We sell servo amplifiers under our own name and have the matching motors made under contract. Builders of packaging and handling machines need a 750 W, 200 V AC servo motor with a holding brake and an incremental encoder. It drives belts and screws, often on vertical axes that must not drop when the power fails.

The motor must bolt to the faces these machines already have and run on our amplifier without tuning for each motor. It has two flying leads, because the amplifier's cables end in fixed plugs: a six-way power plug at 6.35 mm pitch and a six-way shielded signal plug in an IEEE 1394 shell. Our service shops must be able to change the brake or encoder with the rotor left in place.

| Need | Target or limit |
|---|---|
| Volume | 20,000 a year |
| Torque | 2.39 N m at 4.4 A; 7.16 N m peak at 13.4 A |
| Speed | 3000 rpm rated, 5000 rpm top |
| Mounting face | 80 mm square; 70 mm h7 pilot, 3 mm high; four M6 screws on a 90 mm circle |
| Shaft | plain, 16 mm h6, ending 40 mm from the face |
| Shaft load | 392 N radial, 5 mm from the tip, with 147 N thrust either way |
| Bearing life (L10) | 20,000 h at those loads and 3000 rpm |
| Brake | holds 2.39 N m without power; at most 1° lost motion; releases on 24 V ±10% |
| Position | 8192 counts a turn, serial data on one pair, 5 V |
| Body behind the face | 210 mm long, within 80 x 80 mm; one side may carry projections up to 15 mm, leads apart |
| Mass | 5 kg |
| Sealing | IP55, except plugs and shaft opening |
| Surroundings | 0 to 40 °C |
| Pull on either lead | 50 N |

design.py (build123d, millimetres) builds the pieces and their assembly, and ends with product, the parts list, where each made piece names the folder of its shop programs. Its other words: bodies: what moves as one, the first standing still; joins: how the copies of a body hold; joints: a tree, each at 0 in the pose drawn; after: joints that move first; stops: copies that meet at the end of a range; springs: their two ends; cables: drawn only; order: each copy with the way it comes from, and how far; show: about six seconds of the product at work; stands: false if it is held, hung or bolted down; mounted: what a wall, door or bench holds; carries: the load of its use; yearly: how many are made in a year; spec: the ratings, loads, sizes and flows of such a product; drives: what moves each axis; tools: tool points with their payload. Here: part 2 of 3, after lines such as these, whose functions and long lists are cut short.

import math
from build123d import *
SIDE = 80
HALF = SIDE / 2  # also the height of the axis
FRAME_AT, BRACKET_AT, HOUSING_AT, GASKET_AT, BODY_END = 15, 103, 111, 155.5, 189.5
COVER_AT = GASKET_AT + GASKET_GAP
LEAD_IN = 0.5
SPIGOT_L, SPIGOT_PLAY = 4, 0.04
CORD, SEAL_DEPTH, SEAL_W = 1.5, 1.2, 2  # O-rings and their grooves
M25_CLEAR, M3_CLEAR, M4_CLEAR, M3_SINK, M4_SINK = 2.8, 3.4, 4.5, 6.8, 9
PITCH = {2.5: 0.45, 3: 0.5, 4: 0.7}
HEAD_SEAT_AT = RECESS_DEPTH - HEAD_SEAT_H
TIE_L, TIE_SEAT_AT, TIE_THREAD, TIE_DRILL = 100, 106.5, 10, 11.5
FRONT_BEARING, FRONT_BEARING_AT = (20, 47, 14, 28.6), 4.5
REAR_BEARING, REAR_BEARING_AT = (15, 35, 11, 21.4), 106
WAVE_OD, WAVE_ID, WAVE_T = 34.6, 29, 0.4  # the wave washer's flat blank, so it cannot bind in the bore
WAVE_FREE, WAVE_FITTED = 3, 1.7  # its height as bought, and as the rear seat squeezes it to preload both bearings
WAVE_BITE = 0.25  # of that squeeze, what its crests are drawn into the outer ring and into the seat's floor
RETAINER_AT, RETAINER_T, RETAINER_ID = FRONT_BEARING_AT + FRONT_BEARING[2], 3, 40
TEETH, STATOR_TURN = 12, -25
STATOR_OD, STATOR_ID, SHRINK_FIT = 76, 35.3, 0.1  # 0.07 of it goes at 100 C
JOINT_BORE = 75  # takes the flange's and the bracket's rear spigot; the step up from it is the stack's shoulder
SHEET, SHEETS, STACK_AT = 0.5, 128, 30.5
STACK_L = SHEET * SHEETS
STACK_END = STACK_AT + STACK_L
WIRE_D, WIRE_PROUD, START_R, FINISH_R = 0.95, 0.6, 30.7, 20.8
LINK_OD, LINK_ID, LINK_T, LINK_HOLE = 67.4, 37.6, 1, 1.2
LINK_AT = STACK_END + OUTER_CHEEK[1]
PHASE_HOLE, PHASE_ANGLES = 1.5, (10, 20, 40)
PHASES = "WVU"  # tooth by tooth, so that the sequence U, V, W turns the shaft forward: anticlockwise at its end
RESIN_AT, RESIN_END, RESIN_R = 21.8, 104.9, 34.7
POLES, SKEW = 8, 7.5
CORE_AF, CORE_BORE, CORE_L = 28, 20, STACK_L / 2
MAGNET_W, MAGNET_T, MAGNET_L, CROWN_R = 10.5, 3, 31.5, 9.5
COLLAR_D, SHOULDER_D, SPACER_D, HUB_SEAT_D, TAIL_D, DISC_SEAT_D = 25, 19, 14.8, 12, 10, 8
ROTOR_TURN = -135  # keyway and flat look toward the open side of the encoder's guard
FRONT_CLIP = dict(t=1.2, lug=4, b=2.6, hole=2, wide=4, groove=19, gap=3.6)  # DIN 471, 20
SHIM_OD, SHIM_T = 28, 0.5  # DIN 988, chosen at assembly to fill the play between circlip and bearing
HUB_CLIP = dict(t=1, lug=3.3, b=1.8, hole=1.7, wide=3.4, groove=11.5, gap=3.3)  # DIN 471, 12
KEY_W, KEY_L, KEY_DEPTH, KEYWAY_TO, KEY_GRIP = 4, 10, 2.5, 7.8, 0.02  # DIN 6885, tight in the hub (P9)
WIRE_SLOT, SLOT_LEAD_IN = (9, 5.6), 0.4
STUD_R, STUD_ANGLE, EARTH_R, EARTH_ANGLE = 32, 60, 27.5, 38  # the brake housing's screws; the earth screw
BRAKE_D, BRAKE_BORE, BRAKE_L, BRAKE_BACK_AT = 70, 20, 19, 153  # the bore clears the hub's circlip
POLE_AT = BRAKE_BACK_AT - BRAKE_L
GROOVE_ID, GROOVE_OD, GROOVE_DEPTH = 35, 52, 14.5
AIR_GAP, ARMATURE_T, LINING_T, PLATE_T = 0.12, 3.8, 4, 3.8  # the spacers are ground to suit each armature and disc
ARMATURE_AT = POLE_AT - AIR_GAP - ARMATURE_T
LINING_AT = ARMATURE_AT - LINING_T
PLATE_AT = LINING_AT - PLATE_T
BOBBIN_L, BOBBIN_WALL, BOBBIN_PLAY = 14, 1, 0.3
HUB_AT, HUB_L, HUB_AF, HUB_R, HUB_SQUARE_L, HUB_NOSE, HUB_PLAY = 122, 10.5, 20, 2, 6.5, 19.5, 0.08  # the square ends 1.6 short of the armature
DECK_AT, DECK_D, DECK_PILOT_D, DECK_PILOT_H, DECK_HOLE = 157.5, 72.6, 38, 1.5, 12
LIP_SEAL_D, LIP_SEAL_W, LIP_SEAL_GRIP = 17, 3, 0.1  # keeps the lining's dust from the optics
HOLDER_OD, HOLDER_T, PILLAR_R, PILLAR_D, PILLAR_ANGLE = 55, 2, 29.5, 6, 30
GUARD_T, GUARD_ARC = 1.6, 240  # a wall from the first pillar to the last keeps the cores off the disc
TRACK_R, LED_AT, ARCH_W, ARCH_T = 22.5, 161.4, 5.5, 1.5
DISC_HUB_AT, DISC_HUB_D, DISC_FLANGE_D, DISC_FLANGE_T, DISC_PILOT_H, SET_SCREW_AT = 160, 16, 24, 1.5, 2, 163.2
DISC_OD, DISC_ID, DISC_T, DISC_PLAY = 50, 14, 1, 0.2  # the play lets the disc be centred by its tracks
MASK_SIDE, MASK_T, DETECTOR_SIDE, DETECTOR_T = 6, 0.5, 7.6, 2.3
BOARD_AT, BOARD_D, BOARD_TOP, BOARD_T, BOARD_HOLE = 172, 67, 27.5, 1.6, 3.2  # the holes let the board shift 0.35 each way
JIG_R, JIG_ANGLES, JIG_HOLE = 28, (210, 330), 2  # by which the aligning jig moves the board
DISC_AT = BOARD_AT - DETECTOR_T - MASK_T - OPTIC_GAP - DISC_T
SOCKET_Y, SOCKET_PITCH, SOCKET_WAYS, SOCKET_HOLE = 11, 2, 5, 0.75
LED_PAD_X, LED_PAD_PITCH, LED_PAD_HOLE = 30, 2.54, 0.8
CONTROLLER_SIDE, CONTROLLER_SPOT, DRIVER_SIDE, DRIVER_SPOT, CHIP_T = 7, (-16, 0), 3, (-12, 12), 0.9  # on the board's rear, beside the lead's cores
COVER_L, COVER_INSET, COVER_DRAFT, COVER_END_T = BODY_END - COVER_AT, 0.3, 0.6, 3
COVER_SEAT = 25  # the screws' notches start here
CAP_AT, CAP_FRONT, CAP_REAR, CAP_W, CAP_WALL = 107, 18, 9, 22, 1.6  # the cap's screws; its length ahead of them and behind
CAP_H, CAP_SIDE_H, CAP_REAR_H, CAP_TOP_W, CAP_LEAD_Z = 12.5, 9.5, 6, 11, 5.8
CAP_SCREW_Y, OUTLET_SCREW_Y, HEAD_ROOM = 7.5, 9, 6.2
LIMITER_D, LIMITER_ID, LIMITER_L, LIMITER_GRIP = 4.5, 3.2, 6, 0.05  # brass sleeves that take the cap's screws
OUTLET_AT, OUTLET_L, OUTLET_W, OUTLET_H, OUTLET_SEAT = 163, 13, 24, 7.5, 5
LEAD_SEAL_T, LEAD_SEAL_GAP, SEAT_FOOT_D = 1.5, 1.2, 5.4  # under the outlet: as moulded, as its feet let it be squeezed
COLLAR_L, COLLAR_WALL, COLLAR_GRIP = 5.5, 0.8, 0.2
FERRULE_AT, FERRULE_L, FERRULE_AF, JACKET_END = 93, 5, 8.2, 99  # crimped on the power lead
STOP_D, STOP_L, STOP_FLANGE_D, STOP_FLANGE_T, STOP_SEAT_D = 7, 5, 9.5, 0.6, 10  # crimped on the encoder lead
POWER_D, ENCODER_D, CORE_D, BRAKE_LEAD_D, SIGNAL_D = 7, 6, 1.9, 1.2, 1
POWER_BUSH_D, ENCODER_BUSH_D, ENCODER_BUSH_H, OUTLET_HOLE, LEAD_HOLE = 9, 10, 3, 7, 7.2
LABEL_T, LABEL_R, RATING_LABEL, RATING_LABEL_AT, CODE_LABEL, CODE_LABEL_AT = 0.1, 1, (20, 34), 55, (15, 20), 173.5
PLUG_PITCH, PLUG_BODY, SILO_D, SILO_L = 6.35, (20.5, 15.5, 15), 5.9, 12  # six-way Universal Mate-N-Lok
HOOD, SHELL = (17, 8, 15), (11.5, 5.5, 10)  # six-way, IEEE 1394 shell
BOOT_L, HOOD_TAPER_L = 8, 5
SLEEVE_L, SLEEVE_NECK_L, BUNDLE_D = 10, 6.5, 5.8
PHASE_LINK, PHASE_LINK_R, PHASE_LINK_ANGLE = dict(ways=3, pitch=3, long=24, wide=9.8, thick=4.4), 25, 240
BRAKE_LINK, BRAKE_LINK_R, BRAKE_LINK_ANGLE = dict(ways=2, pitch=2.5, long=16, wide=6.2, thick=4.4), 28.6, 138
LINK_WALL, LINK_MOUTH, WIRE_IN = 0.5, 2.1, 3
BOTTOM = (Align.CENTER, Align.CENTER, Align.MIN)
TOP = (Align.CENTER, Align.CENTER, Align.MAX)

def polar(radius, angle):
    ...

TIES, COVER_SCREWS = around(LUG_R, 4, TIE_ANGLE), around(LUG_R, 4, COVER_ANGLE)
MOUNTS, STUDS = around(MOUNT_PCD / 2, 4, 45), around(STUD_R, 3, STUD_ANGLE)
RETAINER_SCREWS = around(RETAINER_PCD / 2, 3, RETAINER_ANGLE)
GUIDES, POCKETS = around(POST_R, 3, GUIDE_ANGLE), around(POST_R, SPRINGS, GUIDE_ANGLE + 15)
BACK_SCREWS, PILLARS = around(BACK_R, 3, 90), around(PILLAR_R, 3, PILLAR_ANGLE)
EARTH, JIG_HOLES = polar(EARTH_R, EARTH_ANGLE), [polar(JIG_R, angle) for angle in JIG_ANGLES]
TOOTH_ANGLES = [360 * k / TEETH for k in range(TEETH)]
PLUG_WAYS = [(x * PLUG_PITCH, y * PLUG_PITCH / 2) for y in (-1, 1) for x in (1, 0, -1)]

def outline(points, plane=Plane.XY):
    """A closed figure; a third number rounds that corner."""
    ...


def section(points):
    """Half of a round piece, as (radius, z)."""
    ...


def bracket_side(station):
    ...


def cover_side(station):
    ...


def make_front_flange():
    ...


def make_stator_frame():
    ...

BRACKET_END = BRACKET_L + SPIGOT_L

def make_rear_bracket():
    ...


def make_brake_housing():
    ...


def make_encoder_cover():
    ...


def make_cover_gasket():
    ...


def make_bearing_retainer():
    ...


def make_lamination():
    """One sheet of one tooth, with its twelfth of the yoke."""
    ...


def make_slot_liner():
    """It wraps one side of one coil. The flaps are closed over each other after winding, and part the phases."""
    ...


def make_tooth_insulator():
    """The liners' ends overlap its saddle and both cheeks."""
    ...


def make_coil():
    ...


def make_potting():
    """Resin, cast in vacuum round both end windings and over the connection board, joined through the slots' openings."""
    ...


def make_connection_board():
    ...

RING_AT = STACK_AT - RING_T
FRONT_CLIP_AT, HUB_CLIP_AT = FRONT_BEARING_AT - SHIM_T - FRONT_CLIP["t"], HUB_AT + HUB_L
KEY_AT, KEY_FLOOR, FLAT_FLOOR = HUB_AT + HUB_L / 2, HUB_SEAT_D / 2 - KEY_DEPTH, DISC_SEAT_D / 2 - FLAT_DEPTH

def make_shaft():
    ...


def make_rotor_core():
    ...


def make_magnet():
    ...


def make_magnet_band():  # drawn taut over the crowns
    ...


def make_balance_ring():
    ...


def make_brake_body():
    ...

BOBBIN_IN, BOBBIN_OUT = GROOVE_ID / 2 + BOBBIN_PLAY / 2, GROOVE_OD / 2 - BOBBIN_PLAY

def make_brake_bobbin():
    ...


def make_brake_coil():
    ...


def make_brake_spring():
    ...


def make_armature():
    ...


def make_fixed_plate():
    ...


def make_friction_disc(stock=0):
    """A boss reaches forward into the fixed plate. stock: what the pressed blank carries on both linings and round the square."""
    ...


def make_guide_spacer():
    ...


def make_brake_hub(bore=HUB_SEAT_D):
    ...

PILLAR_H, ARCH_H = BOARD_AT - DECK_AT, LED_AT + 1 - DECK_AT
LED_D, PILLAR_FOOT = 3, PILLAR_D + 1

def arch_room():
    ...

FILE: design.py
def make_encoder_holder():
    with BuildPart() as holder:
        with BuildSketch():
            Circle(HOLDER_OD / 2)
            with Locations(*PILLARS):
                Circle(PILLAR_FOOT / 2)
        extrude(amount=HOLDER_T, taper=1)
        foot, top = HOLDER_OD / 2 - 0.1, PILLAR_H - 0.2  # open toward the read head, for the gauge and the set screw's key
        guard = section([(foot - GUARD_T, 0), (foot, 0), (foot - 0.2, top), (foot - GUARD_T + 0.2, top)])
        revolve(Rot(0, 0, PILLAR_ANGLE) * guard, Axis.Z, GUARD_ARC)
        with Locations(*PILLARS):
            Cone(PILLAR_D / 2, PILLAR_D / 2 - 0.25, PILLAR_H, align=BOTTOM)
            Cone(M25_CLEAR / 2 + 0.25, M25_CLEAR / 2, PILLAR_H, align=BOTTOM, mode=Mode.SUBTRACT)
        with BuildSketch():  # an arch that carries the LED over its leads
            with Locations((TRACK_R + 0.6, 0)):
                Rectangle(7.6, ARCH_W + 2 * ARCH_T)
        extrude(amount=ARCH_H + ARCH_T, taper=1)
        add(arch_room(), mode=Mode.SUBTRACT)
        Cylinder(DECK_PILOT_D / 2 + 0.1, HOLDER_T, align=BOTTOM, mode=Mode.SUBTRACT)
        with Locations((TRACK_R, 0)):
            Hole(LED_D / 2 + 0.03)
    return holder.part


DISC_SEAT = DISC_AT - DISC_HUB_AT
DISC_HUB_L, DISC_HUB_EDGE, DISC_PILOT = DISC_SEAT + DISC_PILOT_H, 0.3, (DISC_ID - DISC_PLAY) / 2
DISC_HUB_BODY = [(DISC_HUB_D / 2 - DISC_HUB_EDGE, 0), (DISC_HUB_D / 2, DISC_HUB_EDGE), (DISC_HUB_D / 2, DISC_SEAT - DISC_FLANGE_T), (DISC_FLANGE_D / 2, DISC_SEAT - DISC_FLANGE_T)]
DISC_HUB_SEAT = [(DISC_FLANGE_D / 2, DISC_SEAT), (DISC_PILOT, DISC_SEAT), (DISC_PILOT, DISC_HUB_L - DISC_HUB_EDGE), (DISC_PILOT - DISC_HUB_EDGE, DISC_HUB_L)]


def make_encoder_hub():
    bore = DISC_SEAT_D / 2
    with BuildPart() as hub:
        revolve(section([(bore + DISC_HUB_EDGE, 0), *DISC_HUB_BODY, *DISC_HUB_SEAT, (bore, DISC_HUB_L), (bore, DISC_HUB_EDGE)]), Axis.Z)
        with BuildSketch(Plane.XZ):
            with Locations((0, SET_SCREW_AT - DISC_HUB_AT)):
                Circle(1.5)
        extrude(amount=-DISC_HUB_D, mode=Mode.SUBTRACT)
    return hub.part


def make_code_disc():
    with BuildPart() as disc:
        Cylinder(DISC_OD / 2, DISC_T, align=BOTTOM)
        Hole(DISC_ID / 2)
    return disc.part


def make_led():
    with BuildPart() as led:
        revolve(section([(0, 0), (1.9, 0), (1.9, 1), (LED_D / 2, 1), (LED_D / 2, 5.2, 1.4), (0, 5.2)]), Axis.Z)
        with GridLocations(0, LED_PAD_PITCH, 1, 2):
            Box(0.5, 0.5, 3, align=TOP)
    return led.part


def make_chip(side, thickness):
    with BuildPart() as chip:
        Box(side, side, thickness, align=BOTTOM)
    return chip.part


SOCKET_PINS = [((k - (SOCKET_WAYS - 1) / 2) * SOCKET_PITCH, SOCKET_Y) for k in range(SOCKET_WAYS)]
LED_PADS = [(LED_PAD_X, way * LED_PAD_PITCH / 2) for way in (-1, 1)]


def make_encoder_board():
    with BuildPart() as board:
        with BuildSketch():
            Circle(BOARD_D / 2)
            split(bisect_by=Plane.XZ.offset(-BOARD_TOP))
            for spots, d in ((PILLARS, BOARD_HOLE), (JIG_HOLES, JIG_HOLE), (SOCKET_PINS, SOCKET_HOLE), (LED_PADS, LED_PAD_HOLE)):
                with Locations(*spots):
                    Circle(d / 2, mode=Mode.SUBTRACT)
        extrude(amount=BOARD_T)
    return board.part


def make_board_socket():  # JST PH, side entry; the mouth looks along +y
    with BuildPart() as socket:
        with Locations((0, 2.4)):
            Box(11.9, 7.6, 4.8, align=BOTTOM)
        with Locations((0, 3.7, 0.5)):
            Box(10.7, 5, 3.8, align=BOTTOM, mode=Mode.SUBTRACT)
        with Locations((0, 3.7, 4.3)):  # keyway
            Box(4, 5, 0.5, align=BOTTOM, mode=Mode.SUBTRACT)
        with GridLocations(SOCKET_PITCH, 0, SOCKET_WAYS, 1):
            Box(0.5, 0.5, BOARD_T + 0.8, align=TOP)
    return socket.part


def make_board_plug():
    with BuildPart() as plug:
        with Locations((0, 4.7, 0.5)):
            Box(10.7, 7, 3.8, align=BOTTOM)
        with Locations((0, 4.7, 4.3)):  # key
            Box(3.8, 7, 0.5, align=BOTTOM)
        with BuildSketch(Plane.XZ.offset(-8.2)):
            with Locations((0, 2.4)), GridLocations(SOCKET_PITCH, 0, SOCKET_WAYS, 1):
                Rectangle(1.4, 2)
        extrude(amount=2, mode=Mode.SUBTRACT)
    return plug.part


# ================================================================ Lead outlets; their z is up
CAP_SCREWS, CAP_R, CAP_CHANNEL = [(0, way * CAP_SCREW_Y) for way in (-1, 1)], 1, 3.2
CAP_SEAT = LIMITER_L + bracket_side(CAP_AT) - HALF
CORE_BEND = 3.5 * CORE_D  # of the six cores together, from the jacket down into the bracket


def cap_roof(wall):
    """The cap's form over its plan: sloping to both sides and to the rear."""
    top, side, rear, ridge = CAP_H - wall, CAP_SIDE_H - wall, CAP_REAR_H - wall, CAP_TOP_W / 2
    with BuildPart() as roof:
        extrude(outline([(-CAP_W / 2, -1), (CAP_W / 2, -1), (CAP_W / 2, side), (ridge, top, 2), (-ridge, top, 2), (-CAP_W / 2, side)], Plane.YZ), CAP_FRONT + 1, both=True)
        split(bisect_by=Plane((CAP_REAR, 0, rear), z_dir=(top - rear, 0, CAP_REAR + HEAD_ROOM / 2)), keep=Keep.BOTTOM)
    return roof.part


def cap_room():
    """The hollow of the cap: wide at both ends, a channel between the screws."""
    step, side = HEAD_ROOM / 2 + CAP_WALL, CAP_W / 2 - CAP_WALL
    front, rear = CAP_WALL - CAP_FRONT, CAP_REAR - CAP_WALL
    with BuildPart() as room:
        for start, end, half in ((front, -step, side), (step, rear, side), (front + 1, rear - 1, CAP_CHANNEL)):
            with BuildSketch():
                with Locations(((start + end) / 2, 0)):
                    RectangleRounded(end - start, 2 * half, 0.8)
            extrude(amount=CAP_H, taper=1)
        add(cap_roof(CAP_WALL), mode=Mode.INTERSECT)
    return room.part


def make_power_cap():
    """It stands on the frame ahead of its screws and on the brake housing behind them."""
    with BuildPart() as cap:
        with BuildSketch():
            with Locations(((CAP_REAR - CAP_FRONT) / 2, 0)):
                RectangleRounded(CAP_FRONT + CAP_REAR, CAP_W, CAP_R)
        extrude(amount=CAP_H, taper=1)
        add(cap_roof(0), mode=Mode.INTERSECT)
        add(cap_room(), mode=Mode.SUBTRACT)
        with BuildSketch(Plane.XY.offset(CAP_SEAT)):  # screw heads, open to the sides
            with Locations(*[(x, y + math.copysign(2, y)) for x, y in CAP_SCREWS]):
                SlotCenterToCenter(4, HEAD_ROOM, rotation=90)
        extrude(amount=CAP_H, taper=-1, mode=Mode.SUBTRACT)
        with Locations(*CAP_SCREWS):
            Hole((LIMITER_D - LIMITER_GRIP) / 2)
        with BuildSketch(Plane.YZ.offset(-CAP_FRONT)):
            with Locations((0, CAP_LEAD_Z)):
                Circle(POWER_BUSH_D / 2)
        extrude(amount=2 * CAP_WALL, mode=Mode.SUBTRACT)
    return cap.part


def collar_plan(grown):
    with BuildSketch() as plan:
        SlotOverall(*(size + 2 * grown for size in WIRE_SLOT), rotation=90)
    return plan.sketch


def make_cap_gasket():  # a collar, filled with the cap's resin, that seals sideways in the bracket's slot; z down
    with BuildPart() as gasket:
        extrude(collar_plan(COLLAR_GRIP), COLLAR_L)
        chamfer(gasket.faces().sort_by(Axis.Z)[-1].edges(), LEAD_IN)
        extrude(collar_plan(-COLLAR_WALL), COLLAR_L, mode=Mode.SUBTRACT)
    return gasket.part


BUSH_NECK, BUSH_L = POWER_BUSH_D / 2 + 0.2, CAP_WALL + 2
BUSH_PLACE = Pos(-CAP_FRONT, 0, CAP_LEAD_Z) * Rot(0, 90, 0)
FERRULE_PLACE = Pos(FERRULE_AT - CAP_AT, 0, CAP_LEAD_Z) * Rot(0, 90, 0)


def make_cap_potting():
    """Resin that locks ferrule, jacket and cores in the cap against pull, push and twist"""
    jacket = JACKET_END - CAP_AT
    with BuildLine(Plane.XZ) as way:
        FilletPolyline((jacket, CAP_LEAD_Z), (0, CAP_LEAD_Z), (0, -COLLAR_L), radius=CORE_BEND)
    with BuildPart() as resin:
        add(cap_room())
        extrude(collar_plan(-COLLAR_WALL), -COLLAR_L)
        add([BUSH_PLACE * make_power_bush(), FERRULE_PLACE * make_ferrule()], mode=Mode.SUBTRACT)
        with Locations(BUSH_PLACE):
            Cylinder(POWER_D / 2, jacket + CAP_FRONT, align=BOTTOM, mode=Mode.SUBTRACT)
        with BuildSketch(Plane.YZ.offset(jacket)):
            with Locations((0, CAP_LEAD_Z)):
                RectangleRounded(3 * CORE_D, 2 * CORE_D, CORE_D / 2)
        sweep(path=way.line, mode=Mode.SUBTRACT)
    return resin.part


def make_power_bush():
    """A grommet that snaps into the cap's front wall; z runs into the cap."""
    bore, neck, wall = POWER_D / 2, BUSH_NECK, CAP_WALL + 0.25
    with BuildPart() as bush:
        revolve(section([(bore, -1.5), (neck + 0.9, -1.5, 0.6), (neck + 0.9, 0), (neck, 0), (neck, wall), (neck + 0.35, wall), (neck - 0.2, BUSH_L), (bore, BUSH_L)]), Axis.Z)
    return bush.part


OUTLET_SCREWS = [(0, way * OUTLET_SCREW_Y) for way in (-1, 1)]
SCOOP_W, SCOOP_FLOOR = 8, 4.3


def make_encoder_outlet():
    with BuildPart() as outlet:
        with BuildSketch():
            RectangleRounded(OUTLET_L, OUTLET_W, 2.5)
        extrude(amount=OUTLET_H, taper=1)
        fillet(outlet.faces().sort_by(Axis.Z)[-1].edges(), 0.6)
        with BuildSketch(Plane.XY.offset(OUTLET_SEAT)):  # screw heads, open to the sides
            with Locations(*[(x, y * (1 + 2 / OUTLET_SCREW_Y)) for x, y in OUTLET_SCREWS]):
                SlotCenterToCenter(4, HEAD_ROOM, rotation=90)
        extrude(amount=OUTLET_H, taper=-1, mode=Mode.SUBTRACT)
        with BuildSketch(Plane.XY.offset(SCOOP_FLOOR)):  # the scoop through which the lead turns forward
            with Locations((-4, 0)):
                SlotCenterToCenter(8, SCOOP_W)
        extrude(amount=OUTLET_H, taper=-3, mode=Mode.SUBTRACT)
        Cone(ENCODER_BUSH_D / 2, ENCODER_BUSH_D / 2 - 0.2, ENCODER_BUSH_H, align=BOTTOM, mode=Mode.SUBTRACT)  # the bush's seat
        Hole(OUTLET_HOLE / 2)
        with Locations(*OUTLET_SCREWS):  # feet
            Cylinder(SEAT_FOOT_D / 2, LEAD_SEAL_GAP, align=TOP)
            Hole(M3_CLEAR / 2)
        with BuildSketch():  # cored from below
            with GridLocations(8, 14.4, 2, 2):
                RectangleRounded(2, 5, 0.8)
        extrude(amount=OUTLET_SEAT - 1.5, taper=1.5, mode=Mode.SUBTRACT)
    return outlet.part


def make_outlet_seal():  # gasket and lead bush in one
    with BuildPart() as seal:
        with BuildSketch():
            RectangleRounded(OUTLET_L, OUTLET_W, 2.5)
            with Locations(*[(x, y * (1 + 2 / OUTLET_SCREW_Y)) for x, y in OUTLET_SCREWS]):
                SlotCenterToCenter(4, SEAT_FOOT_D + 0.4, rotation=90, mode=Mode.SUBTRACT)
        extrude(amount=LEAD_SEAL_T)
        with Locations((0, 0, LEAD_SEAL_GAP)):
            Cone(ENCODER_BUSH_D / 2 + 0.3, ENCODER_BUSH_D / 2 + 0.1, ENCODER_BUSH_H, align=BOTTOM)
        Hole(ENCODER_D / 2)
    return seal.part


def make_ferrule():  # crimped to a hexagon on the power lead's jacket
    with BuildPart() as ferrule:
        with BuildSketch():
            RegularPolygon(FERRULE_AF / 2, 6, major_radius=False, rotation=30)
            Circle(POWER_D / 2, mode=Mode.SUBTRACT)
        extrude(amount=FERRULE_L)
    return ferrule.part


def make_lead_stop():  # crimped on the encoder lead's jacket; its flange is shut in between cover and outlet
    bore, barrel, flange = ENCODER_D / 2, STOP_D / 2, STOP_FLANGE_D / 2
    with BuildPart() as stop:
        revolve(section([(bore, 0), (flange, 0), (flange, -STOP_FLANGE_T), (barrel, -STOP_FLANGE_T), (barrel, -STOP_L), (bore, -STOP_L)]), Axis.Z)
    return stop.part


def make_label(size):
    with BuildPart() as label:
        with BuildSketch():
            RectangleRounded(*size, LABEL_R)
        extrude(amount=LABEL_T)
    return label.part


# ================================================================ Plugs and sleeve; z runs away from the motor
def make_power_plug():
    wide, deep, long = PLUG_BODY
    with BuildPart() as plug:
        Box(wide, deep, long, align=BOTTOM)
        fillet(plug.edges().filter_by(Axis.Z), 1)
        with Locations(*[(x, y, long) for x, y in PLUG_WAYS]):
            Cylinder(SILO_D / 2, SILO_L, align=BOTTOM)
        chamfer(plug.edges().group_by(Axis.Z)[-1], 0.5)
        with Locations(*PLUG_WAYS):
            Box(5.2, 5.2, long - 5, align=BOTTOM, mode=Mode.SUBTRACT)
            Cylinder(1.5, long + SILO_L, align=BOTTOM, mode=Mode.SUBTRACT)
        for way in (-1, 1):  # latches: thumb pad, hinge and hook
            latch = [(0, 9), (2.3, 9), (2.8, 3.5), (4.6, 3.5), (4.6, 5.5), (3.9, 6), (3.3, 23), (1.6, 25), (0.6, 22), (2, 22), (2.2, 12), (0, 12)]
            extrude(outline([(way * (deep / 2 + y), z) for y, z in latch], Plane.YZ), 5.5, both=True)
        with GridLocations(wide - 1.5, deep, 2, 2):  # ears for a strain relief
            Box(1.5, 2.4, 2.5, align=BOTTOM)
    return plug.part


CONTACT_FROM, CONTACT_L = 6, 19


def make_power_contact():
    with BuildPart() as contact:
        revolve(section([(0, 3), (CORE_D / 2, 3), (CORE_D / 2, 0), (1.5, 0), (1.5, 10), (1.05, 11), (1.05, CONTACT_L, 0.8), (0, CONTACT_L)]), Axis.Z)
    return contact.part


HOOD_END = BOOT_L + HOOD_TAPER_L + HOOD[2]


def make_encoder_plug():
    wide, thick, _ = HOOD
    neck, shoulder = 4.8, BOOT_L + HOOD_TAPER_L
    side = [(neck, 0), (neck, BOOT_L), (wide / 2, shoulder), (wide / 2, HOOD_END - 5), (wide / 2 - 1, HOOD_END - 5), (wide / 2 - 1, HOOD_END)]
    with BuildPart() as plug:
        extrude(outline([*side, *[(-x, z) for x, z in side[::-1]]], Plane.XZ), thick / 2, both=True)
        with Locations(*[(0, 0, z) for z in (1.2, 3.2, 5.2)]), GridLocations(2 * neck, 0, 2, 1):  # the boot's ribs
            Box(1.2, thick, 0.8, align=BOTTOM, mode=Mode.SUBTRACT)
        for way in (-1, 1):  # side latches
            latch = [(-1.5, -5), (0.9, -5), (0.9, -3), (0.3, -2.5), (0.3, 5), (-1.8, 6.5), (-1.8, 4.5), (-0.9, 4.5), (-0.9, -1), (-1.5, -1)]
            extrude(outline([(way * (wide / 2 + x), HOOD_END + z) for x, z in latch], Plane.XZ), 2.6, both=True)
        Cylinder(ENCODER_D / 2, BOOT_L, align=BOTTOM, mode=Mode.SUBTRACT)
    return plug.part


def make_encoder_plug_shell():
    wide, thick, long = SHELL
    with BuildPart() as shell:
        with BuildSketch() as mouth:
            Rectangle(wide, thick)
            chamfer(mouth.vertices().group_by(Axis.X)[-1], 1.5)
        extrude(amount=long)
        offset(amount=-0.4, openings=shell.faces().sort_by(Axis.Z)[-1])
        Box(7, 1.6, long - 1, align=BOTTOM)  # the contacts' tongue
    return shell.part


def link_ways(ways, pitch, **_):
    return [(k - (ways - 1) / 2) * pitch for k in range(ways)]


def make_link_socket(ways, pitch, long, wide, thick):
    """The shrouded half of an in-line connector: z along the wires from the pair's middle, x along the row"""
    with BuildPart() as socket:
        with Locations((0, 0, -long / 2)):
            Box(wide, thick, 0.7 * long, align=BOTTOM)
        with BuildSketch(Plane.XY.offset(-0.1 * long)) as mouth:
            Rectangle(wide - 2 * LINK_WALL, thick - 2 * LINK_WALL)
            chamfer(mouth.vertices().group_by(Axis.Y)[0], 1)  # the key
        extrude(amount=long, mode=Mode.SUBTRACT)
        extrude(outline([(thick / 2, 0.08 * long), (thick / 2 + 0.8, 0.08 * long), (thick / 2, 0.18 * long)], Plane.YZ), 1, both=True)  # the catch
        with Locations(*[(x, 0, -long / 2) for x in link_ways(ways, pitch)]):
            Cylinder(LINK_MOUTH / 2, WIRE_IN, align=BOTTOM, mode=Mode.SUBTRACT)
    return socket.part


def make_link_plug(ways, pitch, long, wide, thick):
    top, hook = thick / 2, 0.08 * long
    latch = [(top, 0.35 * long), (top, 0.28 * long), (top + 0.9, 0.28 * long), (top + 0.9, hook), (top + 0.2, hook), (top + 0.9, hook - 1.5), (top + 1.5, hook - 1.5),
             (top + 1.5, 0.45 * long), (top + 0.9, 0.45 * long), (top + 0.9, 0.35 * long)]
    with BuildPart() as plug:
        with Locations((0, 0, long / 2)):
            Box(wide, thick, 0.3 * long, align=TOP)
        with BuildSketch(Plane.XY.offset(-0.1 * long)) as nose:
            Rectangle(wide - 2 * LINK_WALL, thick - 2 * LINK_WALL)
            chamfer(nose.vertices().group_by(Axis.Y)[0], 1)
        extrude(amount=0.3 * long)
        extrude(outline(latch, Plane.YZ), 1.5, both=True)
        with Locations(*[(x, 0, long / 2) for x in link_ways(ways, pitch)]):
            Cylinder(LINK_MOUTH / 2, WIRE_IN, align=TOP, mode=Mode.SUBTRACT)
    return plug.part


def make_sleeve():
    jacket, bundle, wall = POWER_D / 2, BUNDLE_D / 2, 0.5
    inside = [(jacket, 0), (jacket, SLEEVE_L - 1), (bundle, SLEEVE_L), (bundle, SLEEVE_L + SLEEVE_NECK_L)]
    with BuildPart() as sleeve:
        revolve(section([*inside, *[(r + wall - 0.2 * (r == bundle), z) for r, z in inside[::-1]]]), Axis.Z)
    return sleeve.part


# ================================================================ Standard parts
def hexagon(af, z):
    with BuildSketch(Plane.XY.offset(z)) as key:
        RegularPolygon(af / 2, 6, major_radius=False)
    return key.sketch


def shank(d, length, top=0):
    return [(0, -length), (0.38 * d, -length), (d / 2, 0.12 * d - length), (d / 2, top)]


def make_cap_screw(length):  # ISO 4762, M4
    with BuildPart() as screw:
        revolve(section([*shank(4, length), (3.5, 0), (3.5, 3.6), (3.1, 4), (0, 4)]), Axis.Z)
        extrude(hexagon(3, 4), -2.2, mode=Mode.SUBTRACT)
    return screw.part


def make_pan_screw(d, length):  # ISO 7045
    head, high = {2.5: (5, 2.1), 3: (5.6, 2.4)}[d]
    with BuildPart() as screw:
        revolve(section([*shank(d, length), (head / 2, 0), (head / 2, high, 0.55 * high), (0, high)]), Axis.Z)
        with BuildSketch(Plane.XY.offset(high)):
            Rectangle(d, d / 4)
            Rectangle(d / 4, d)
        extrude(amount=-0.6 * high, mode=Mode.SUBTRACT)
    return screw.part


def make_countersunk_screw(d, length):  # ISO 10642
    head = 2.24 * d
    with BuildPart() as screw:
        revolve(section([*shank(d, length, (d - head) / 2), (head / 2, 0), (0, 0)]), Axis.Z)
        extrude(hexagon(d / 2 + 0.5, 0), -0.44 * d, mode=Mode.SUBTRACT)
    return screw.part


SET_SCREW_L = 4


def make_set_screw():  # ISO 4026, M3
    with BuildPart() as screw:
        revolve(section([*shank(3, SET_SCREW_L), (0, 0)]), Axis.Z)
        extrude(hexagon(1.5, 0), -1.6, mode=Mode.SUBTRACT)
    return screw.part


def ball_track(bearing, play=0):
    bore, outside, width, _ = bearing
    return Location((0, 0, width / 2)) * Solid.make_torus((bore + outside) / 4, 0.145 * (outside - bore) + play)


def make_inner_ring(bearing):
    bore, _, width, over = bearing
    with BuildPart() as ring:
        Cylinder(over / 2, width, align=BOTTOM)
        Hole(bore / 2)
        add(ball_track(bearing, 0.03), mode=Mode.SUBTRACT)
    return ring.part


def make_outer_ring(bearing):  # with the balls and shields
    _, outside, width, over = bearing
    with BuildPart() as ring:
        Cylinder(outside / 2, width, align=BOTTOM)
        chamfer(ring.edges().filter_by(GeomType.CIRCLE), 0.3)
        Hole(over / 2 + 0.3)
        add(ball_track(bearing))
    return ring.part


def make_wave_washer():
    def crest_line(radius):
        wave = (WAVE_FITTED - WAVE_T) / 2 + WAVE_BITE
        return Edge.make_spline([(*polar(radius, a), wave + polar(wave, 3 * a)[0]) for a in range(0, 360, 10)], periodic=True)
    with BuildPart() as washer:
        extrude(Face.make_surface_from_curves(crest_line(WAVE_ID / 2), crest_line(WAVE_OD / 2)), WAVE_T, dir=(0, 0, 1))
    return washer.part


def make_circlip(t, lug, b, hole, wide, groove, gap):
    inner, across = groove / 2, (gap + wide) / 2
    with BuildPart() as ring:
        with BuildSketch() as flat:
            with Locations((0, 0.2 * b)):
                Circle(inner + 0.8 * b)
            with Locations((-across, -0.6 * inner), (across, -0.6 * inner)):
                Rectangle(wide, inner + lug, align=(Align.CENTER, Align.MAX))
            Circle(inner + lug, mode=Mode.INTERSECT)
            Circle(inner, mode=Mode.SUBTRACT)
            Rectangle(gap, inner + 2 * lug, align=(Align.CENTER, Align.MAX), mode=Mode.SUBTRACT)
            fillet(flat.vertices(), 0.15 * b)
            down = math.sqrt((inner + lug - hole) ** 2 - across**2)
            with Locations((-across, -down), (across, -down)):
                Circle(hole / 2, mode=Mode.SUBTRACT)
        extrude(amount=t)
    return ring.part


def make_ring(outside, bore, length):  # a shim or a sleeve
    with BuildPart() as ring:
        Cylinder(outside / 2, length, align=BOTTOM)
        Hole(bore / 2)
    return ring.part


def make_lip_seal():  # one lip without a spring, drawn as it sits on the shaft; it opens toward -z
    shaft, rim, back = TAIL_D / 2, (LIP_SEAL_D + LIP_SEAL_GRIP) / 2, LIP_SEAL_W
    with BuildPart() as seal:
        revolve(section([(rim, 0), (rim, back - 0.4), (rim - 0.4, back), (shaft + 1, back), (shaft, 0.8), (shaft + 0.5, 0.3), (shaft + 1.5, back - 1), (rim - 1, back - 1), (rim - 1, 0)]), Axis.Z)
    return seal.part


def make_spring_washer():  # DIN 137, M3, pressed flat
    with BuildPart() as washer:
        Cylinder(3.5, WASHER_T, align=BOTTOM)
        Hole(1.6)
    return washer.part


def make_key():
    with BuildPart() as key:
        with BuildSketch():
            SlotOverall(KEY_L, KEY_W)
        extrude(amount=KEY_W)
        chamfer(key.faces().sort_by(Axis.Z)[0].edges() + key.faces().sort_by(Axis.Z)[-1].edges(), 0.2)
    return key.part


def make_o_ring(bore):  # as it sits, between the floor of its groove and that bore
    with BuildPart() as ring:
        Torus((bore - SEAL_DEPTH) / 2, CORD / 2)
    return ring.part


LUG_T, LUG_BARREL, LUG_L, WASHER_T = 0.75, 3.3, 9, 0.5


def make_earth_lug():
    with BuildPart() as lug:
        with BuildSketch():
            Circle(2.85)
            Rectangle(4.8, 2.8, align=(Align.MIN, Align.CENTER))
            Circle(1.6, mode=Mode.SUBTRACT)
        extrude(amount=LUG_T)
        with BuildSketch(Plane.YZ.offset(4.2)):
            with Locations((0, LUG_BARREL / 2)):
                Circle(LUG_BARREL / 2)
                Circle(CORE_D / 2, mode=Mode.SUBTRACT)
        extrude(amount=LUG_L - 4.2)
    return lug.part


# ================================================================ Places
def at(station, spot=(0, 0), turn=0, flip=False):
    """A place in the motor: at that station, at (sideways, up) from the axis; flip points a piece's z to the front."""
    return Plane((station, spot[0], HALF + spot[1]), x_dir=(0, 1, 0), z_dir=(1, 0, 0)).location * Rot(0, 0, turn) * Rot(180 * flip, 0, 0)


def aimed(origin, way, across):
    """The place of something that hangs on a lead: z along way, x as near to across as can be."""
    z, x = Vector(way).normalized(), Vector(across)
    return Plane(origin, x_dir=x - z * x.dot(z), z_dir=z).location


CAP, ROTOR = Pos(CAP_AT, 0, SIDE), at(0, turn=ROTOR_TURN)
OUTLET_SEAL = Pos(OUTLET_AT, 0, HALF + cover_side(OUTLET_AT)) * Rot(0, COVER_DRAFT, 0)
OUTLET = OUTLET_SEAL * Pos(0, 0, LEAD_SEAL_GAP)
CODE_LABEL_PLACE = Pos(CODE_LABEL_AT, -cover_side(CODE_LABEL_AT), HALF - 3) * Rot(0, 0, COVER_DRAFT) * Rot(90, 0, 0)
EARTH_LUG = at(BRACKET_AT + BRACKET_END, EARTH, EARTH_ANGLE + 110)
PHASE_LINK_PLACE = at(HOUSING_AT + PHASE_LINK["wide"] / 2, turn=PHASE_LINK_ANGLE) * Plane((PHASE_LINK_R, 0, 0), x_dir=(0, 0, 1), z_dir=(0, 1, 0)).location

BRAKE_LINK_PLACE = at(HOUSING_AT + BRAKE_LINK["thick"] / 2, turn=BRAKE_LINK_ANGLE) * Plane((BRAKE_LINK_R, 0, 0), x_dir=(-1, 0, 0), z_dir=(0, 1, 0)).location
BOARD_SOCKET = at(BOARD_AT + BOARD_T, (0, SOCKET_Y))
SLEEVE = aimed((48.5, -51, 86.5), (-0.4, -0.55, -0.75), (0.8, -0.6, 0))
POWER_PLUG = aimed((28, -61, 56), (-0.5, 0.38, -0.8), (0.9, 0.2, -0.4))
ENCODER_PLUG = aimed((51.5, -51.5, 59), (-0.17, 0.05, -1), (-0.1, 1, 0))
BUNDLE = aimed((57.5, -40.5, 81.5), (0.6, 0.3, 1), (1, 0, -0.6))


def on(place, x=0, y=0, z=0):
    return tuple((place * Pos(x, y, z)).position)


def cable(d, finish, points):
    """A cable through points on the housing; at each it heads from the one before to the one after."""
    spots = [Vector(p) for p in points]
    steps = [(b - a).normalized() for a, b in zip(spots, spots[1:])]
    ways = [steps[0], *[(a + b).normalized() for a, b in zip(steps, steps[1:])], steps[-1]]
    return {"d": d, "finish": finish, "through": [["housing", list(p), list(w)] for p, w in zip(spots, ways)]}


LEAD_Z, ENCODER_JACKET_END = SIDE + CAP_LEAD_Z, 74
POWER_LEAD = [(JACKET_END, 0, LEAD_Z), (90, 0, LEAD_Z), (84, 0, LEAD_Z), (69, -14.5, 85.5), (49.5, -38.5, 85.5), (43.5, -43, 77), (42, -47.5, 68.5), (47, -52, 66),
              (53.5, -52.5, 70.5), (58.5, -48.5, 79), (61, -45, 87), (73.5, -38, 92.5), (89, -24, 95), (92.5, -14, 97), (86.5, -7.5, 98.3),
              (66, -20, 98.5), (54, -34.5, 94.5), (50.5, -46, 90.5), on(SLEEVE), on(SLEEVE, z=SLEEVE_L - 1)]
ENCODER_LEAD = [(OUTLET_AT, 0, ENCODER_JACKET_END), (OUTLET_AT, 0, 79), (OUTLET_AT, 0, 83.5), (160, -1, 89), (152, -5.5, 91.5), (132, -10.5, 88.5), (100, -23.5, 85), (75.5, -36.5, 83), (72, -35.5, 74),
                (62.5, -38.5, 69), (54.5, -38, 74), (53.5, -30.5, 82), (66, -5.5, 85.5), (73.5, -3, 91.5), (81, -8.5, 94), (77.5, -23, 94),
                (61, -36.5, 91), (62.5, -39.5, 82), (64, -44.5, 74), (58.5, -48.5, 66.5), on(ENCODER_PLUG), on(ENCODER_PLUG, z=BOOT_L)]
# The tie that holds the coiled leads together: once round them, then its free end
LEAD_TIE = [on(BUNDLE, *p) for p in ((-13.3, 3), (-11, 6.5), (-4.5, 13), (7, 11.5), (17.5, 8.5), (19.5, 3), (12, -4), (4, -10), (-9, -14), (-14.8, -10), (-14.8, -2),
                                     (-15.5, 4, -1), (-18, 8, -5), (-23, 12, -9.5), (-32, 24, -11.5), (-45, 42, -15))]
CORE_COLOURS = ["red plastic", "white plastic", "blue plastic", "green plastic", "black plastic", "black plastic"]  # U, V, W, earth, brake, brake
PHASE_COLOURS = [CORE_COLOURS["UVW".index(phase)] for phase in PHASES]  # in the order of the teeth
CORE_LAY = [240, 180, 120, 300, 0, 60]  # round the bundle in the sleeve


def loose_core(way):
    """From the jacket's end in the sleeve to its contact in the power plug."""
    x, y = PLUG_WAYS[way]
    u, v = polar(CORE_D, CORE_LAY[way])
    end = SLEEVE_L + SLEEVE_NECK_L
    return [on(SLEEVE, u, v, SLEEVE_L - 1), on(SLEEVE, u, v, end), on(SLEEVE, 1.2 * u - 1.2, 1.2 * v - 0.5, end + 7),
            on(POWER_PLUG, 0.7 * x + 1.5, 0.9 * y, -3.5), on(POWER_PLUG, x, y, 2), on(POWER_PLUG, x, y, CONTACT_FROM + 3)]


def through_slot(column, row):
    """From the jacket's end in the cap down through the bracket's slot; three columns, two rows."""
    y, radius = column * CORE_D, CORE_BEND + row * CORE_D / 2
    arc = [(CAP_AT - CORE_BEND + x, y, LEAD_Z - CORE_BEND + z) for x, z in (polar(radius, angle) for angle in (90, 60, 30, 0))]
    return [(JACKET_END, y, arc[0][2]), *arc, (arc[-1][0], y, SIDE - 3), (arc[-1][0], y, SIDE - COLLAR_L)]


def in_bracket(*spots):
    """Points given as station, radius and angle."""
    return [(station, y, HALF + z) for station, radius, angle in spots for y, z in [polar(radius, angle)]]


def into_link(place, link, way, end):
    """Straight into one way of a connector: end -1 is its socket, 1 its plug."""
    return [on(place, link_ways(**link)[way], 0, end * (link["long"] / 2 + z)) for z in (0.5, -WIRE_IN)]


# The phases hug the bearing's hub, well inside the housing's screws: the lead's cores on one side, the stator's tails on the other
def round_hub(way, *spots):
    station = on(PHASE_LINK_PLACE, link_ways(**PHASE_LINK)[way])[0]
    return in_bracket(*[(station, radius, angle) for radius, angle in spots])


PHASE_BENDS = [[(107.2, 30.3, 94.5), (110.2, 27, 99), (112.4, 25, 109), (112.9, 23.6, 123)],
               [(107.2, 29.3, 90), (110.6, 25.4, 92), (114.2, 23.6, 101), (115.7, 23.2, 117)],
               [(107.4, 28.6, 85.5), (111.6, 24.8, 84), (116.4, 23.3, 91), (118.6, 23, 107)]]
TAIL_BENDS = [[(108, 30.3, -15.5), (111.6, 28.6, -21), (113, 26, -33)],
              [(108.5, 30.3, -5), (113.2, 28.2, -10), (115.6, 25.6, -24)],
              [(109.5, 30.3, 15), (115.2, 28, 10), (118.3, 25.2, -5)]]
PHASE_CORES = [[*through_slot(k - 1, -1), *in_bracket(*bend), *round_hub(k, (23.4, 145), (23.6, 165), (24.8, 183), (27, 198)), *into_link(PHASE_LINK_PLACE, PHASE_LINK, k, -1)]
               for k, bend in enumerate(PHASE_BENDS)]
PHASE_TAILS = [[*in_bracket(*[(x, START_R, STATOR_TURN + angle) for x in (LINK_AT + LINK_T, RESIN_END)], *bend), *round_hub(k, (25, -55), (27, -77)),
                *into_link(PHASE_LINK_PLACE, PHASE_LINK, k, 1)] for k, (angle, bend) in enumerate(zip(PHASE_ANGLES, TAIL_BENDS))]
EARTH_CORE = [*through_slot(1, 1), *in_bracket((109.6, 30.6, 85.5), (113.6, 28.4, 81), (116.3, 27, 73)), *[on(EARTH_LUG, x, 0, LUG_BARREL / 2) for x in (LUG_L + 1, LUG_L - 3)]]
BRAKE_BENDS = [[(109.6, 30.6, 90.5), (113.7, 28.8, 95), (115.3, 29.9, 107)], [(109.2, 30.9, 95), (112, 28.6, 101), (113, 27.8, 112)]]
BRAKE_CORES = [[*through_slot(-k, 1), *in_bracket(*bend), *into_link(BRAKE_LINK_PLACE, BRAKE_LINK, k, -1)] for k, bend in enumerate(BRAKE_BENDS)]
# The coil's tails double back, so that they can be plugged in while the housing still stands 25 off
BRAKE_TAILS = [[*into_link(BRAKE_LINK_PLACE, BRAKE_LINK, k, 1)[::-1],
                *in_bracket((114.5, r, 160), (117, r, 162), (119.7, r, 160), (120.8, r, 153), (120.8, r, 135), (120.8, r, 115), (120.8, r + 0.8, 99), (121.7, r + 1.6, 92.5), (124.5, r + 2, 90),
                            (POLE_AT, r + 2, 90), (POLE_AT + 5 - 2 * k, r, 90), (POLE_AT + 8 - 3 * k, BOBBIN_OUT - 0.3, 90))] for k, r in enumerate((31.6, 29.2))]
SIGNAL_COLOURS = ["red plastic", "black plastic", "light blue plastic", "white plastic", "grey plastic"]  # 5 V, 0 V, data pair, screen
# A hairpin of slack behind the board lets the cover come off far enough to reach the plug
SERVICE_LOOP = [(173, 69.4), (179.5, 69.4), (183.8, 67.4), (185.5, 63), (185.5, 58), (185.5, 36), (185.5, 31), (184.3, 28.2), (181.5, 27), (178.7, 28.2), (177.5, 31), (178, 37),
                (180.3, 52), (182.9, 62.4), (182, 65.1), (179.5, 66.3), (177, 65.3)]
SIGNAL_CORES = [[(OUTLET_AT, 0.5 * y, ENCODER_JACKET_END), (OUTLET_AT + 1.2, 0.55 * y, 71), (OUTLET_AT + 4.5, 0.7 * y, 69.5), *[(x, y, z) for x, z in SERVICE_LOOP],
                 on(BOARD_SOCKET, y, 11, 2.4), on(BOARD_SOCKET, y, 6.2, 2.4)] for y, _ in SOCKET_PINS]
LED_WIRES = [[(LED_AT - 2.7, TRACK_R, HALF + y), (LED_AT - 2.7, x - 3.5, HALF + y), (LED_AT + 1, x, HALF + y), (BOARD_AT, x, HALF + y)]
             for x, y in LED_PADS[::-1]]  # anode, cathode


def copies(name, count, first=1):
    return [f"{name}-{k}" for k in range(first, first + count)]


def put(names, way=(1, 0, 0), travel=40):
    return {"put": names if isinstance(names, list) else [names], "from": list(way), "travel": travel}


def in_place(name, how):
    return {"put": [name], "in_place": how}


def outward(angle):
    return (0, *polar(1, angle))


def made(folder, material, finish, **more):
    return {"folder": folder, "material": material, "finish": finish, **more}


def bought(name, material, finish, **more):
    return {"bought": name, "material": material, "finish": finish, **more}


def tapped(d, spots, z0, z1):
    return [{"male": False, "d": d, "pitch": PITCH[d], "from": [x, y, z0], "to": [x, y, z1]} for x, y in spots]


if __name__ == "__main__":
    lamination, liner, insulator, coil = make_lamination(), make_slot_liner(), make_tooth_insulator(), make_coil()
    core, magnet, band, ring = make_rotor_core(), make_magnet(), make_magnet_band(), make_balance_ring()
    spring, spacer, contact, o_ring = make_brake_spring(), make_guide_spacer(), make_power_contact(), make_o_ring(JOINT_BORE)
    tie_screw, housing_screw = make_cap_screw(TIE_L), make_cap_screw(50)
    retainer_screw, cover_screw, clamp_screw, board_screw = make_pan_screw(3, 18), make_pan_screw(3, 30), make_pan_screw(3, 10), make_pan_screw(2.5, 20)
    guide_screw, back_screw = make_countersunk_screw(3, 16), make_countersunk_screw(4, 12)
    limiter = make_ring(LIMITER_D, LIMITER_ID, LIMITER_L)
    rows = [(STACK_AT, 0), (STACK_AT + CORE_L, SKEW)]
    teeth = [STATOR_TURN + a for a in TOOTH_ANGLES]
    magnet_gap = (CORE_L - MAGNET_L) / 2
    assembly = Compound(children=[
        at(0) * make_front_flange(),  # Front flange-1
        at(FRAME_AT) * make_stator_frame(),  # Stator frame-1
        at(BRACKET_AT) * make_rear_bracket(),  # Rear bracket-1
        at(HOUSING_AT) * make_brake_housing(),  # Brake housing-1
        at(GASKET_AT) * make_cover_gasket(),  # Cover gasket-1
        at(COVER_AT) * make_encoder_cover(),  # Encoder cover-1
        *[at(x + SPIGOT_L / 2) * o_ring for x in (FRAME_AT, HOUSING_AT)],  # Joint O-ring
        at(BRACKET_AT - SPIGOT_L / 2) * make_o_ring(STATOR_OD),  # Frame O-ring-1
        *[at(TIE_SEAT_AT, spot) * tie_screw for spot in TIES],  # Tie screw
        *[at(DECK_AT, spot) * housing_screw for spot in STUDS],  # Housing screw
        *[at(COVER_AT + COVER_SEAT, spot) * cover_screw for spot in COVER_SCREWS],  # Cover screw
        at(FRONT_BEARING_AT) * make_outer_ring(FRONT_BEARING),  # Front bearing outer-1
        at(FRONT_BEARING_AT) * make_inner_ring(FRONT_BEARING),  # Front bearing inner-1
        at(REAR_BEARING_AT) * make_outer_ring(REAR_BEARING),  # Rear bearing outer-1
        at(REAR_BEARING_AT) * make_inner_ring(REAR_BEARING),  # Rear bearing inner-1
        at(REAR_BEARING_AT + REAR_BEARING[2] - WAVE_BITE) * make_wave_washer(),  # Wave washer-1
        at(RETAINER_AT) * make_bearing_retainer(),  # Bearing retainer-1
        *[at(HEAD_SEAT_AT, spot, flip=True) * retainer_screw for spot in RETAINER_SCREWS],  # Retainer screw
        *[at(STACK_AT + k * SHEET, turn=a) * lamination for a in teeth for k in range(SHEETS)],  # Stator lamination
        *[at(STACK_AT + STACK_L / 2, turn=a, flip=side) * liner for a in teeth for side in (False, True)],  # Slot liner
        *[at(x, turn=a, flip=x == STACK_AT) * insulator for x in (STACK_AT, STACK_END) for a in teeth],  # Tooth insulator
        *[at(STACK_AT, turn=a) * coil for a in teeth],  # Stator coil
        at(STACK_AT, turn=STATOR_TURN) * make_potting(),  # Potting-1
        at(LINK_AT, turn=STATOR_TURN) * make_connection_board(),  # Connection board-1
        ROTOR * make_shaft(),  # Shaft-1
        *[at(x) * ring for x in (RING_AT, STACK_END)],  # Balance ring
        *[at(x, turn=skew) * core for x, skew in rows],  # Rotor core
        *[at(x + magnet_gap, turn=skew + 360 * k / POLES) * magnet for x, skew in rows for k in range(POLES)],  # Rotor magnet
        *[at(x + magnet_gap, turn=skew) * band for x, skew in rows],  # Magnet band
        at(FRONT_CLIP_AT) * make_circlip(**FRONT_CLIP),  # Bearing circlip-1
        at(FRONT_BEARING_AT - SHIM_T) * make_ring(SHIM_OD, FRONT_BEARING[0], SHIM_T),  # Bearing shim-1
        ROTOR * Plane((0, KEY_FLOOR, KEY_AT), x_dir=(0, 0, 1), z_dir=(0, 1, 0)).location * make_key(),  # Hub key-1
        at(HUB_AT, turn=ROTOR_TURN) * make_brake_hub(),  # Brake hub-1
        at(HUB_CLIP_AT) * make_circlip(**HUB_CLIP),  # Hub circlip-1
        at(LINING_AT, turn=ROTOR_TURN) * make_friction_disc(),  # Friction disc-1
        at(PLATE_AT) * make_fixed_plate(),  # Fixed plate-1
        at(ARMATURE_AT) * make_armature(),  # Armature-1
        at(POLE_AT) * make_brake_body(),  # Brake body-1
        at(POLE_AT + GROOVE_DEPTH - BOBBIN_L) * make_brake_bobbin(),  # Brake bobbin-1
        at(POLE_AT + GROOVE_DEPTH - BOBBIN_L) * make_brake_coil(),  # Brake coil-1
        *[at(POLE_AT - AIR_GAP, spot) * spring for spot in POCKETS],  # Brake spring
        *[at(LINING_AT, spot) * spacer for spot in GUIDES],  # Guide spacer
        *[at(PLATE_AT + 0.04, spot, flip=True) * guide_screw for spot in GUIDES],  # Guide screw
        *[at(DECK_AT + DECK_PILOT_H - 0.02, spot) * back_screw for spot in BACK_SCREWS],  # Brake screw
        at(BRAKE_BACK_AT + LEAD_IN) * make_lip_seal(),  # Dust seal-1
        at(DECK_AT) * make_encoder_holder(),  # Encoder holder-1
        at(LED_AT, (TRACK_R, 0)) * make_led(),  # Encoder LED-1
        at(DISC_HUB_AT, turn=ROTOR_TURN) * make_encoder_hub(),  # Encoder hub-1
        ROTOR * Location((0, FLAT_FLOOR + SET_SCREW_L, SET_SCREW_AT), (-90, 0, 0)) * make_set_screw(),  # Set screw-1
        at(DISC_AT) * make_code_disc(),  # Code disc-1
        at(BOARD_AT - DETECTOR_T - MASK_T, (TRACK_R, 0)) * make_chip(MASK_SIDE, MASK_T),  # Encoder mask-1
        at(BOARD_AT - DETECTOR_T, (TRACK_R, 0)) * make_chip(DETECTOR_SIDE, DETECTOR_T),  # Detector-1
        at(BOARD_AT) * make_encoder_board(),  # Encoder board-1
        at(BOARD_AT + BOARD_T, CONTROLLER_SPOT) * make_chip(CONTROLLER_SIDE, CHIP_T),  # Encoder controller-1
        at(BOARD_AT + BOARD_T, DRIVER_SPOT) * make_chip(DRIVER_SIDE, CHIP_T),  # Line driver-1
        *[at(BOARD_AT + BOARD_T, spot) * board_screw for spot in PILLARS],  # Board screw
        BOARD_SOCKET * make_board_socket(),  # Board socket-1
        BOARD_SOCKET * make_board_plug(),  # Board plug-1
        EARTH_LUG * make_earth_lug(),  # Earth lug-1
        EARTH_LUG * Pos(0, 0, LUG_T) * make_spring_washer(),  # Earth washer-1
        EARTH_LUG * Pos(0, 0, LUG_T + WASHER_T) * make_pan_screw(3, 6),  # Earth screw-1
        PHASE_LINK_PLACE * make_link_socket(**PHASE_LINK),  # Phase socket-1
        PHASE_LINK_PLACE * make_link_plug(**PHASE_LINK),  # Phase plug-1
        BRAKE_LINK_PLACE * make_link_socket(**BRAKE_LINK),  # Brake socket-1
        BRAKE_LINK_PLACE * make_link_plug(**BRAKE_LINK),  # Brake plug-1
        CAP * Rot(180, 0, 0) * make_cap_gasket(),  # Cap gasket-1
        CAP * make_power_cap(),  # Power cap-1
        CAP * make_cap_potting(),  # Cap potting-1
        *[CAP * Pos(x, y, CAP_SEAT - LIMITER_L) * limiter for x, y in CAP_SCREWS],  # Cap sleeve
        CAP * BUSH_PLACE * make_power_bush(),  # Power bush-1
        OUTLET_SEAL * make_outlet_seal(),  # Outlet seal-1
        OUTLET * make_encoder_outlet(),  # Encoder outlet-1
        *[CAP * Pos(x, y, CAP_SEAT) * clamp_screw for x, y in CAP_SCREWS],  # Outlet screw
        *[Pos(OUTLET_AT, y, HALF + cover_side(OUTLET_AT) + LEAD_SEAL_GAP + OUTLET_SEAT + 0.02) * clamp_screw for _, y in OUTLET_SCREWS],  # Outlet screw
        CAP * FERRULE_PLACE * make_ferrule(),  # Power lead stop-1
        Pos(OUTLET_AT, 0, HALF + cover_side(OUTLET_AT)) * make_lead_stop(),  # Encoder lead stop-1
        Pos(RATING_LABEL_AT, 0, SIDE) * make_label(RATING_LABEL),  # Rating label-1
        CODE_LABEL_PLACE * make_label(CODE_LABEL),  # Encoder label-1
        SLEEVE * make_sleeve(),  # Lead sleeve-1
        POWER_PLUG * make_power_plug(),  # Power plug-1
        *[POWER_PLUG * Pos(x, y, CONTACT_FROM) * contact for x, y in PLUG_WAYS],  # Power contact
        ENCODER_PLUG * make_encoder_plug(),  # Encoder plug-1
        ENCODER_PLUG * Pos(0, 0, HOOD_END) * make_encoder_plug_shell(),  # Encoder plug shell-1
    ])

FRONT, REAR, UP, DOWN = (-1, 0, 0), (1, 0, 0), (0, 0, 1), (0, 0, -1)
PAINT = "black paint"
STACKS, MAGNETS = [copies("Stator lamination", SHEETS, 1 + k * SHEETS) for k in range(TEETH)], copies("Rotor magnet", 2 * POLES)
COILS, INSULATORS = copies("Stator coil", TEETH), copies("Tooth insulator", 2 * TEETH)
WAVE_WASHER_NAME = f"wave spring washer for bearing 6202, {WAVE_OD} x {WAVE_ID} x {WAVE_T}, three waves, {WAVE_FREE} mm free, 46 N/mm, 60 N at {WAVE_FITTED} mm"
PHASE_LINK_NAME = "three-way keyed in-line connector with latch, 3 mm pitch, 600 V 8.5 A, 20 A for 5 s, 125 C"
BRAKE_LINK_NAME = "two-way keyed in-line connector with latch, 2.5 mm pitch, 250 V 3 A, 125 C"
POWER_PLUG_NAME = "six-way latching plug with pin contacts, Universal Mate-N-Lok, 600 V 15 A"
ENCODER_PLUG_NAME = "six-way shielded signal plug, IEEE 1394 shell, 30 V 0.5 A"

product = {
    "name": "AC servo motor with brake, 750 W, 200 V",
    "yearly": 20000,
    "pieces": {
        # The flange is painted black outside, with its mounting face and pilot masked bright
        "Front flange": made("front_flange", "aluminium A380", "aluminium", inside=PAINT, threads=tapped(4, TIES, FRAME_AT, FRAME_AT - TIE_THREAD)),
        "Stator frame": made("stator_frame", "aluminium 6063-T6", PAINT, inside="aluminium"),
        "Rear bracket": made("rear_bracket", "aluminium A380", PAINT),
        "Brake housing": made("brake_housing", "aluminium A380", PAINT),
        "Encoder cover": made("encoder_cover", "aluminium A380", PAINT),
        "Cover gasket": made("cover_gasket", "rubber NBR", "black rubber"),  # 50 Shore A, between two turned faces
        "Bearing retainer": made("bearing_retainer", "steel DC01", "zinc steel"),
        "Stator lamination": made("stator_lamination", "electrical steel M400-50A", "steel"),
        "Slot liner": made("slot_liner", "PET", "white plastic", flexible=True),
        "Tooth insulator": made("tooth_insulator", "PPS-GF40", "#d8cba8 plastic"),
        "Connection board": made("connection_board", "FR4", "green"),
        "Shaft": made("shaft", "steel C45", "bright steel"),
        "Rotor core": made("rotor_core", "sintered steel", "steel"),
        "Balance ring": made("balance_ring", "aluminium 6061-T6", "aluminium"),
        "Brake hub": made("brake_hub", "sintered steel", "steel"),
        "Friction disc": made("friction_disc", "bakelite", "#6b4a2f plastic"),  # fibre-filled phenolic brake lining, 0.35 on ground steel and 0.3 at least
        "Fixed plate": made("fixed_plate", "steel DC01", "blackened steel"),
        "Armature": made("armature", "steel DC01", "blackened steel"),
        "Brake body": made("brake_body", "sintered steel", "steel"),  # soft iron powder, as the rotor's cores
        "Brake bobbin": made("brake_bobbin", "PA6-GF30", "#e8e2d0 plastic"),
        "Brake spring": made("brake_spring", "spring steel", "steel"),
        "Guide spacer": made("guide_spacer", "free-cutting steel 11SMnPb30", "steel"),
        "Encoder holder": made("encoder_holder", "PPS-GF40", "black plastic"),
        "Encoder hub": made("encoder_hub", "stainless steel 430", "bright steel"),  # ferritic, so that it grows with heat as the glass disc does
        "Encoder board": made("encoder_board", "FR4", "green"),
        "Power cap": made("power_cap", "PBT-GF30 V0", "black plastic"),
        "Cap gasket": made("cap_gasket", "rubber NBR", "black rubber"),
        "Power bush": made("power_bush", "rubber NBR", "black rubber"),
        "Encoder outlet": made("encoder_outlet", "PBT-GF30 V0", "black plastic"),
        "Outlet seal": made("outlet_seal", "rubber NBR", "black rubber"),
        "Rating label": made("rating_label", "PET", "white plastic"),
        "Encoder label": made("encoder_label", "PET", "white plastic"),
        # Wire, resin and tape are bought by the reel and the can, and take these shapes here
        "Stator coil": bought("enamelled copper wire 0.95, class F, 39 turns wound on the tooth", "copper", "copper", grams=40),
        "Brake coil": bought("enamelled copper wire 0.224, class F, 1250 turns wound on the bobbin, 24 V 7.7 W", "copper", "copper", grams=60),
        "Potting": bought("ceramic-filled epoxy potting resin", "epoxy", "#8a6a3a plastic", grams=110),
        "Cap potting": bought("epoxy potting resin, flame-retardant", "epoxy", "black plastic", grams=3.5),
        "Magnet band": bought("aramid fibre tape in epoxy, 0.25 thick, wound on", "aramid", "#d9c060 plastic", grams=1.2),
        "Rotor magnet": bought("crowned NdFeB magnet N42SH, 31.5 x 10.5 x 3, nickel plated", "NdFeB", "nickel", grams=6.2),
        # Each bearing is one unit, shielded and greased for life, and is drawn as two rings
        "Front bearing outer": {"bought": "BEARING 6204", "grams": 72},
        "Front bearing inner": {"bought": "BEARING 6204", "grams": 34},
        "Rear bearing outer": {"bought": "BEARING 6202", "grams": 31},
        "Rear bearing inner": {"bought": "BEARING 6202", "grams": 14},
        "Wave washer": bought(WAVE_WASHER_NAME, "spring steel", "bright steel", grams=0.9, flexible=True),
        "Bearing circlip": bought("shaft circlip DIN 471 20 x 1.2, groove 19 x 1.3", "spring steel", "blackened spring steel", grams=1.3, flexible=True),
        "Bearing shim": bought("shim ring 20 x 28 x 0.5, steel, DIN 988", "steel", "steel", grams=1.2),
        "Dust seal": bought("rotary shaft seal 10 x 17 x 3, one greased lip, no spring, FKM", "rubber FKM", "black rubber", grams=1),
        "Hub circlip": bought("shaft circlip DIN 471 12 x 1, groove 11.5 x 1.1", "spring steel", "blackened spring steel", grams=0.5, flexible=True),
        "Hub key": bought("parallel key DIN6885 A 4 x 4 x 10, steel C45", "steel C45", "bright steel", grams=1.2),
        "Frame O-ring": {"bought": "ORING 73x1.5", "material": "rubber NBR"},
        "Joint O-ring": {"bought": "ORING 72x1.5", "material": "rubber NBR"},
        # Screws go in with thread locker, the retainer's with sealant under the head too; the earth screw is dry, on its spring washer
        "Tie screw": {"bought": "ISO4762 M4x100", "finish": "blackened steel"},
        "Housing screw": {"bought": "ISO4762 M4x50", "finish": "blackened steel"},
        "Cover screw": {"bought": "ISO7045 M3x30", "finish": "blackened steel"},
        "Retainer screw": {"bought": "ISO7045 M3x18", "finish": "blackened steel"},
        "Guide screw": {"bought": "ISO10642 M3x16"},
        "Brake screw": {"bought": "ISO10642 M4x12"},
        "Board screw": {"bought": "ISO7045 M2.5x20"},
        "Set screw": {"bought": "ISO4026 M3x4"},
        "Earth washer": {"bought": "DIN137 M3"},
        "Earth screw": {"bought": "ISO7045 M3x6"},
        "Outlet screw": {"bought": "ISO7045 M3x10"},
        "Earth lug": bought("bare crimp ring terminal M3, 0.5-1.5 mm2", "copper", "tin", grams=0.5),
        "Code disc": bought("chrome-on-glass code disc 50 x 14 x 1, 2048 lines, index and commutation tracks", "glass", "clear", grams=4.5),
        "Encoder mask": bought("chrome-on-glass phase mask 6 x 6 x 0.5", "glass", "chrome", grams=0.05),
        "Detector": bought("six-channel photodiode array with comparators, 5 V 10 mA, 125 C", "epoxy", "black plastic", grams=0.3),
        "Encoder controller": bought("microcontroller with quadrature counter and flash memory, 7 x 7 x 0.9, 5 V 15 mA, 125 C", "epoxy", "black plastic", grams=0.15),
        "Line driver": bought("RS-485 transceiver 3 x 3 x 0.9, 5 V 50 mA, 125 C", "epoxy", "black plastic", grams=0.02),
        "Encoder LED": bought("collimated infrared LED 3 mm, 850 nm, 20 mA, 0.03 W, 125 C", "epoxy", "clear", grams=0.1),
        "Board socket": bought("five-way board socket JST PH, side entry, 2 A, 105 C", "PA6", "white plastic", grams=0.4),
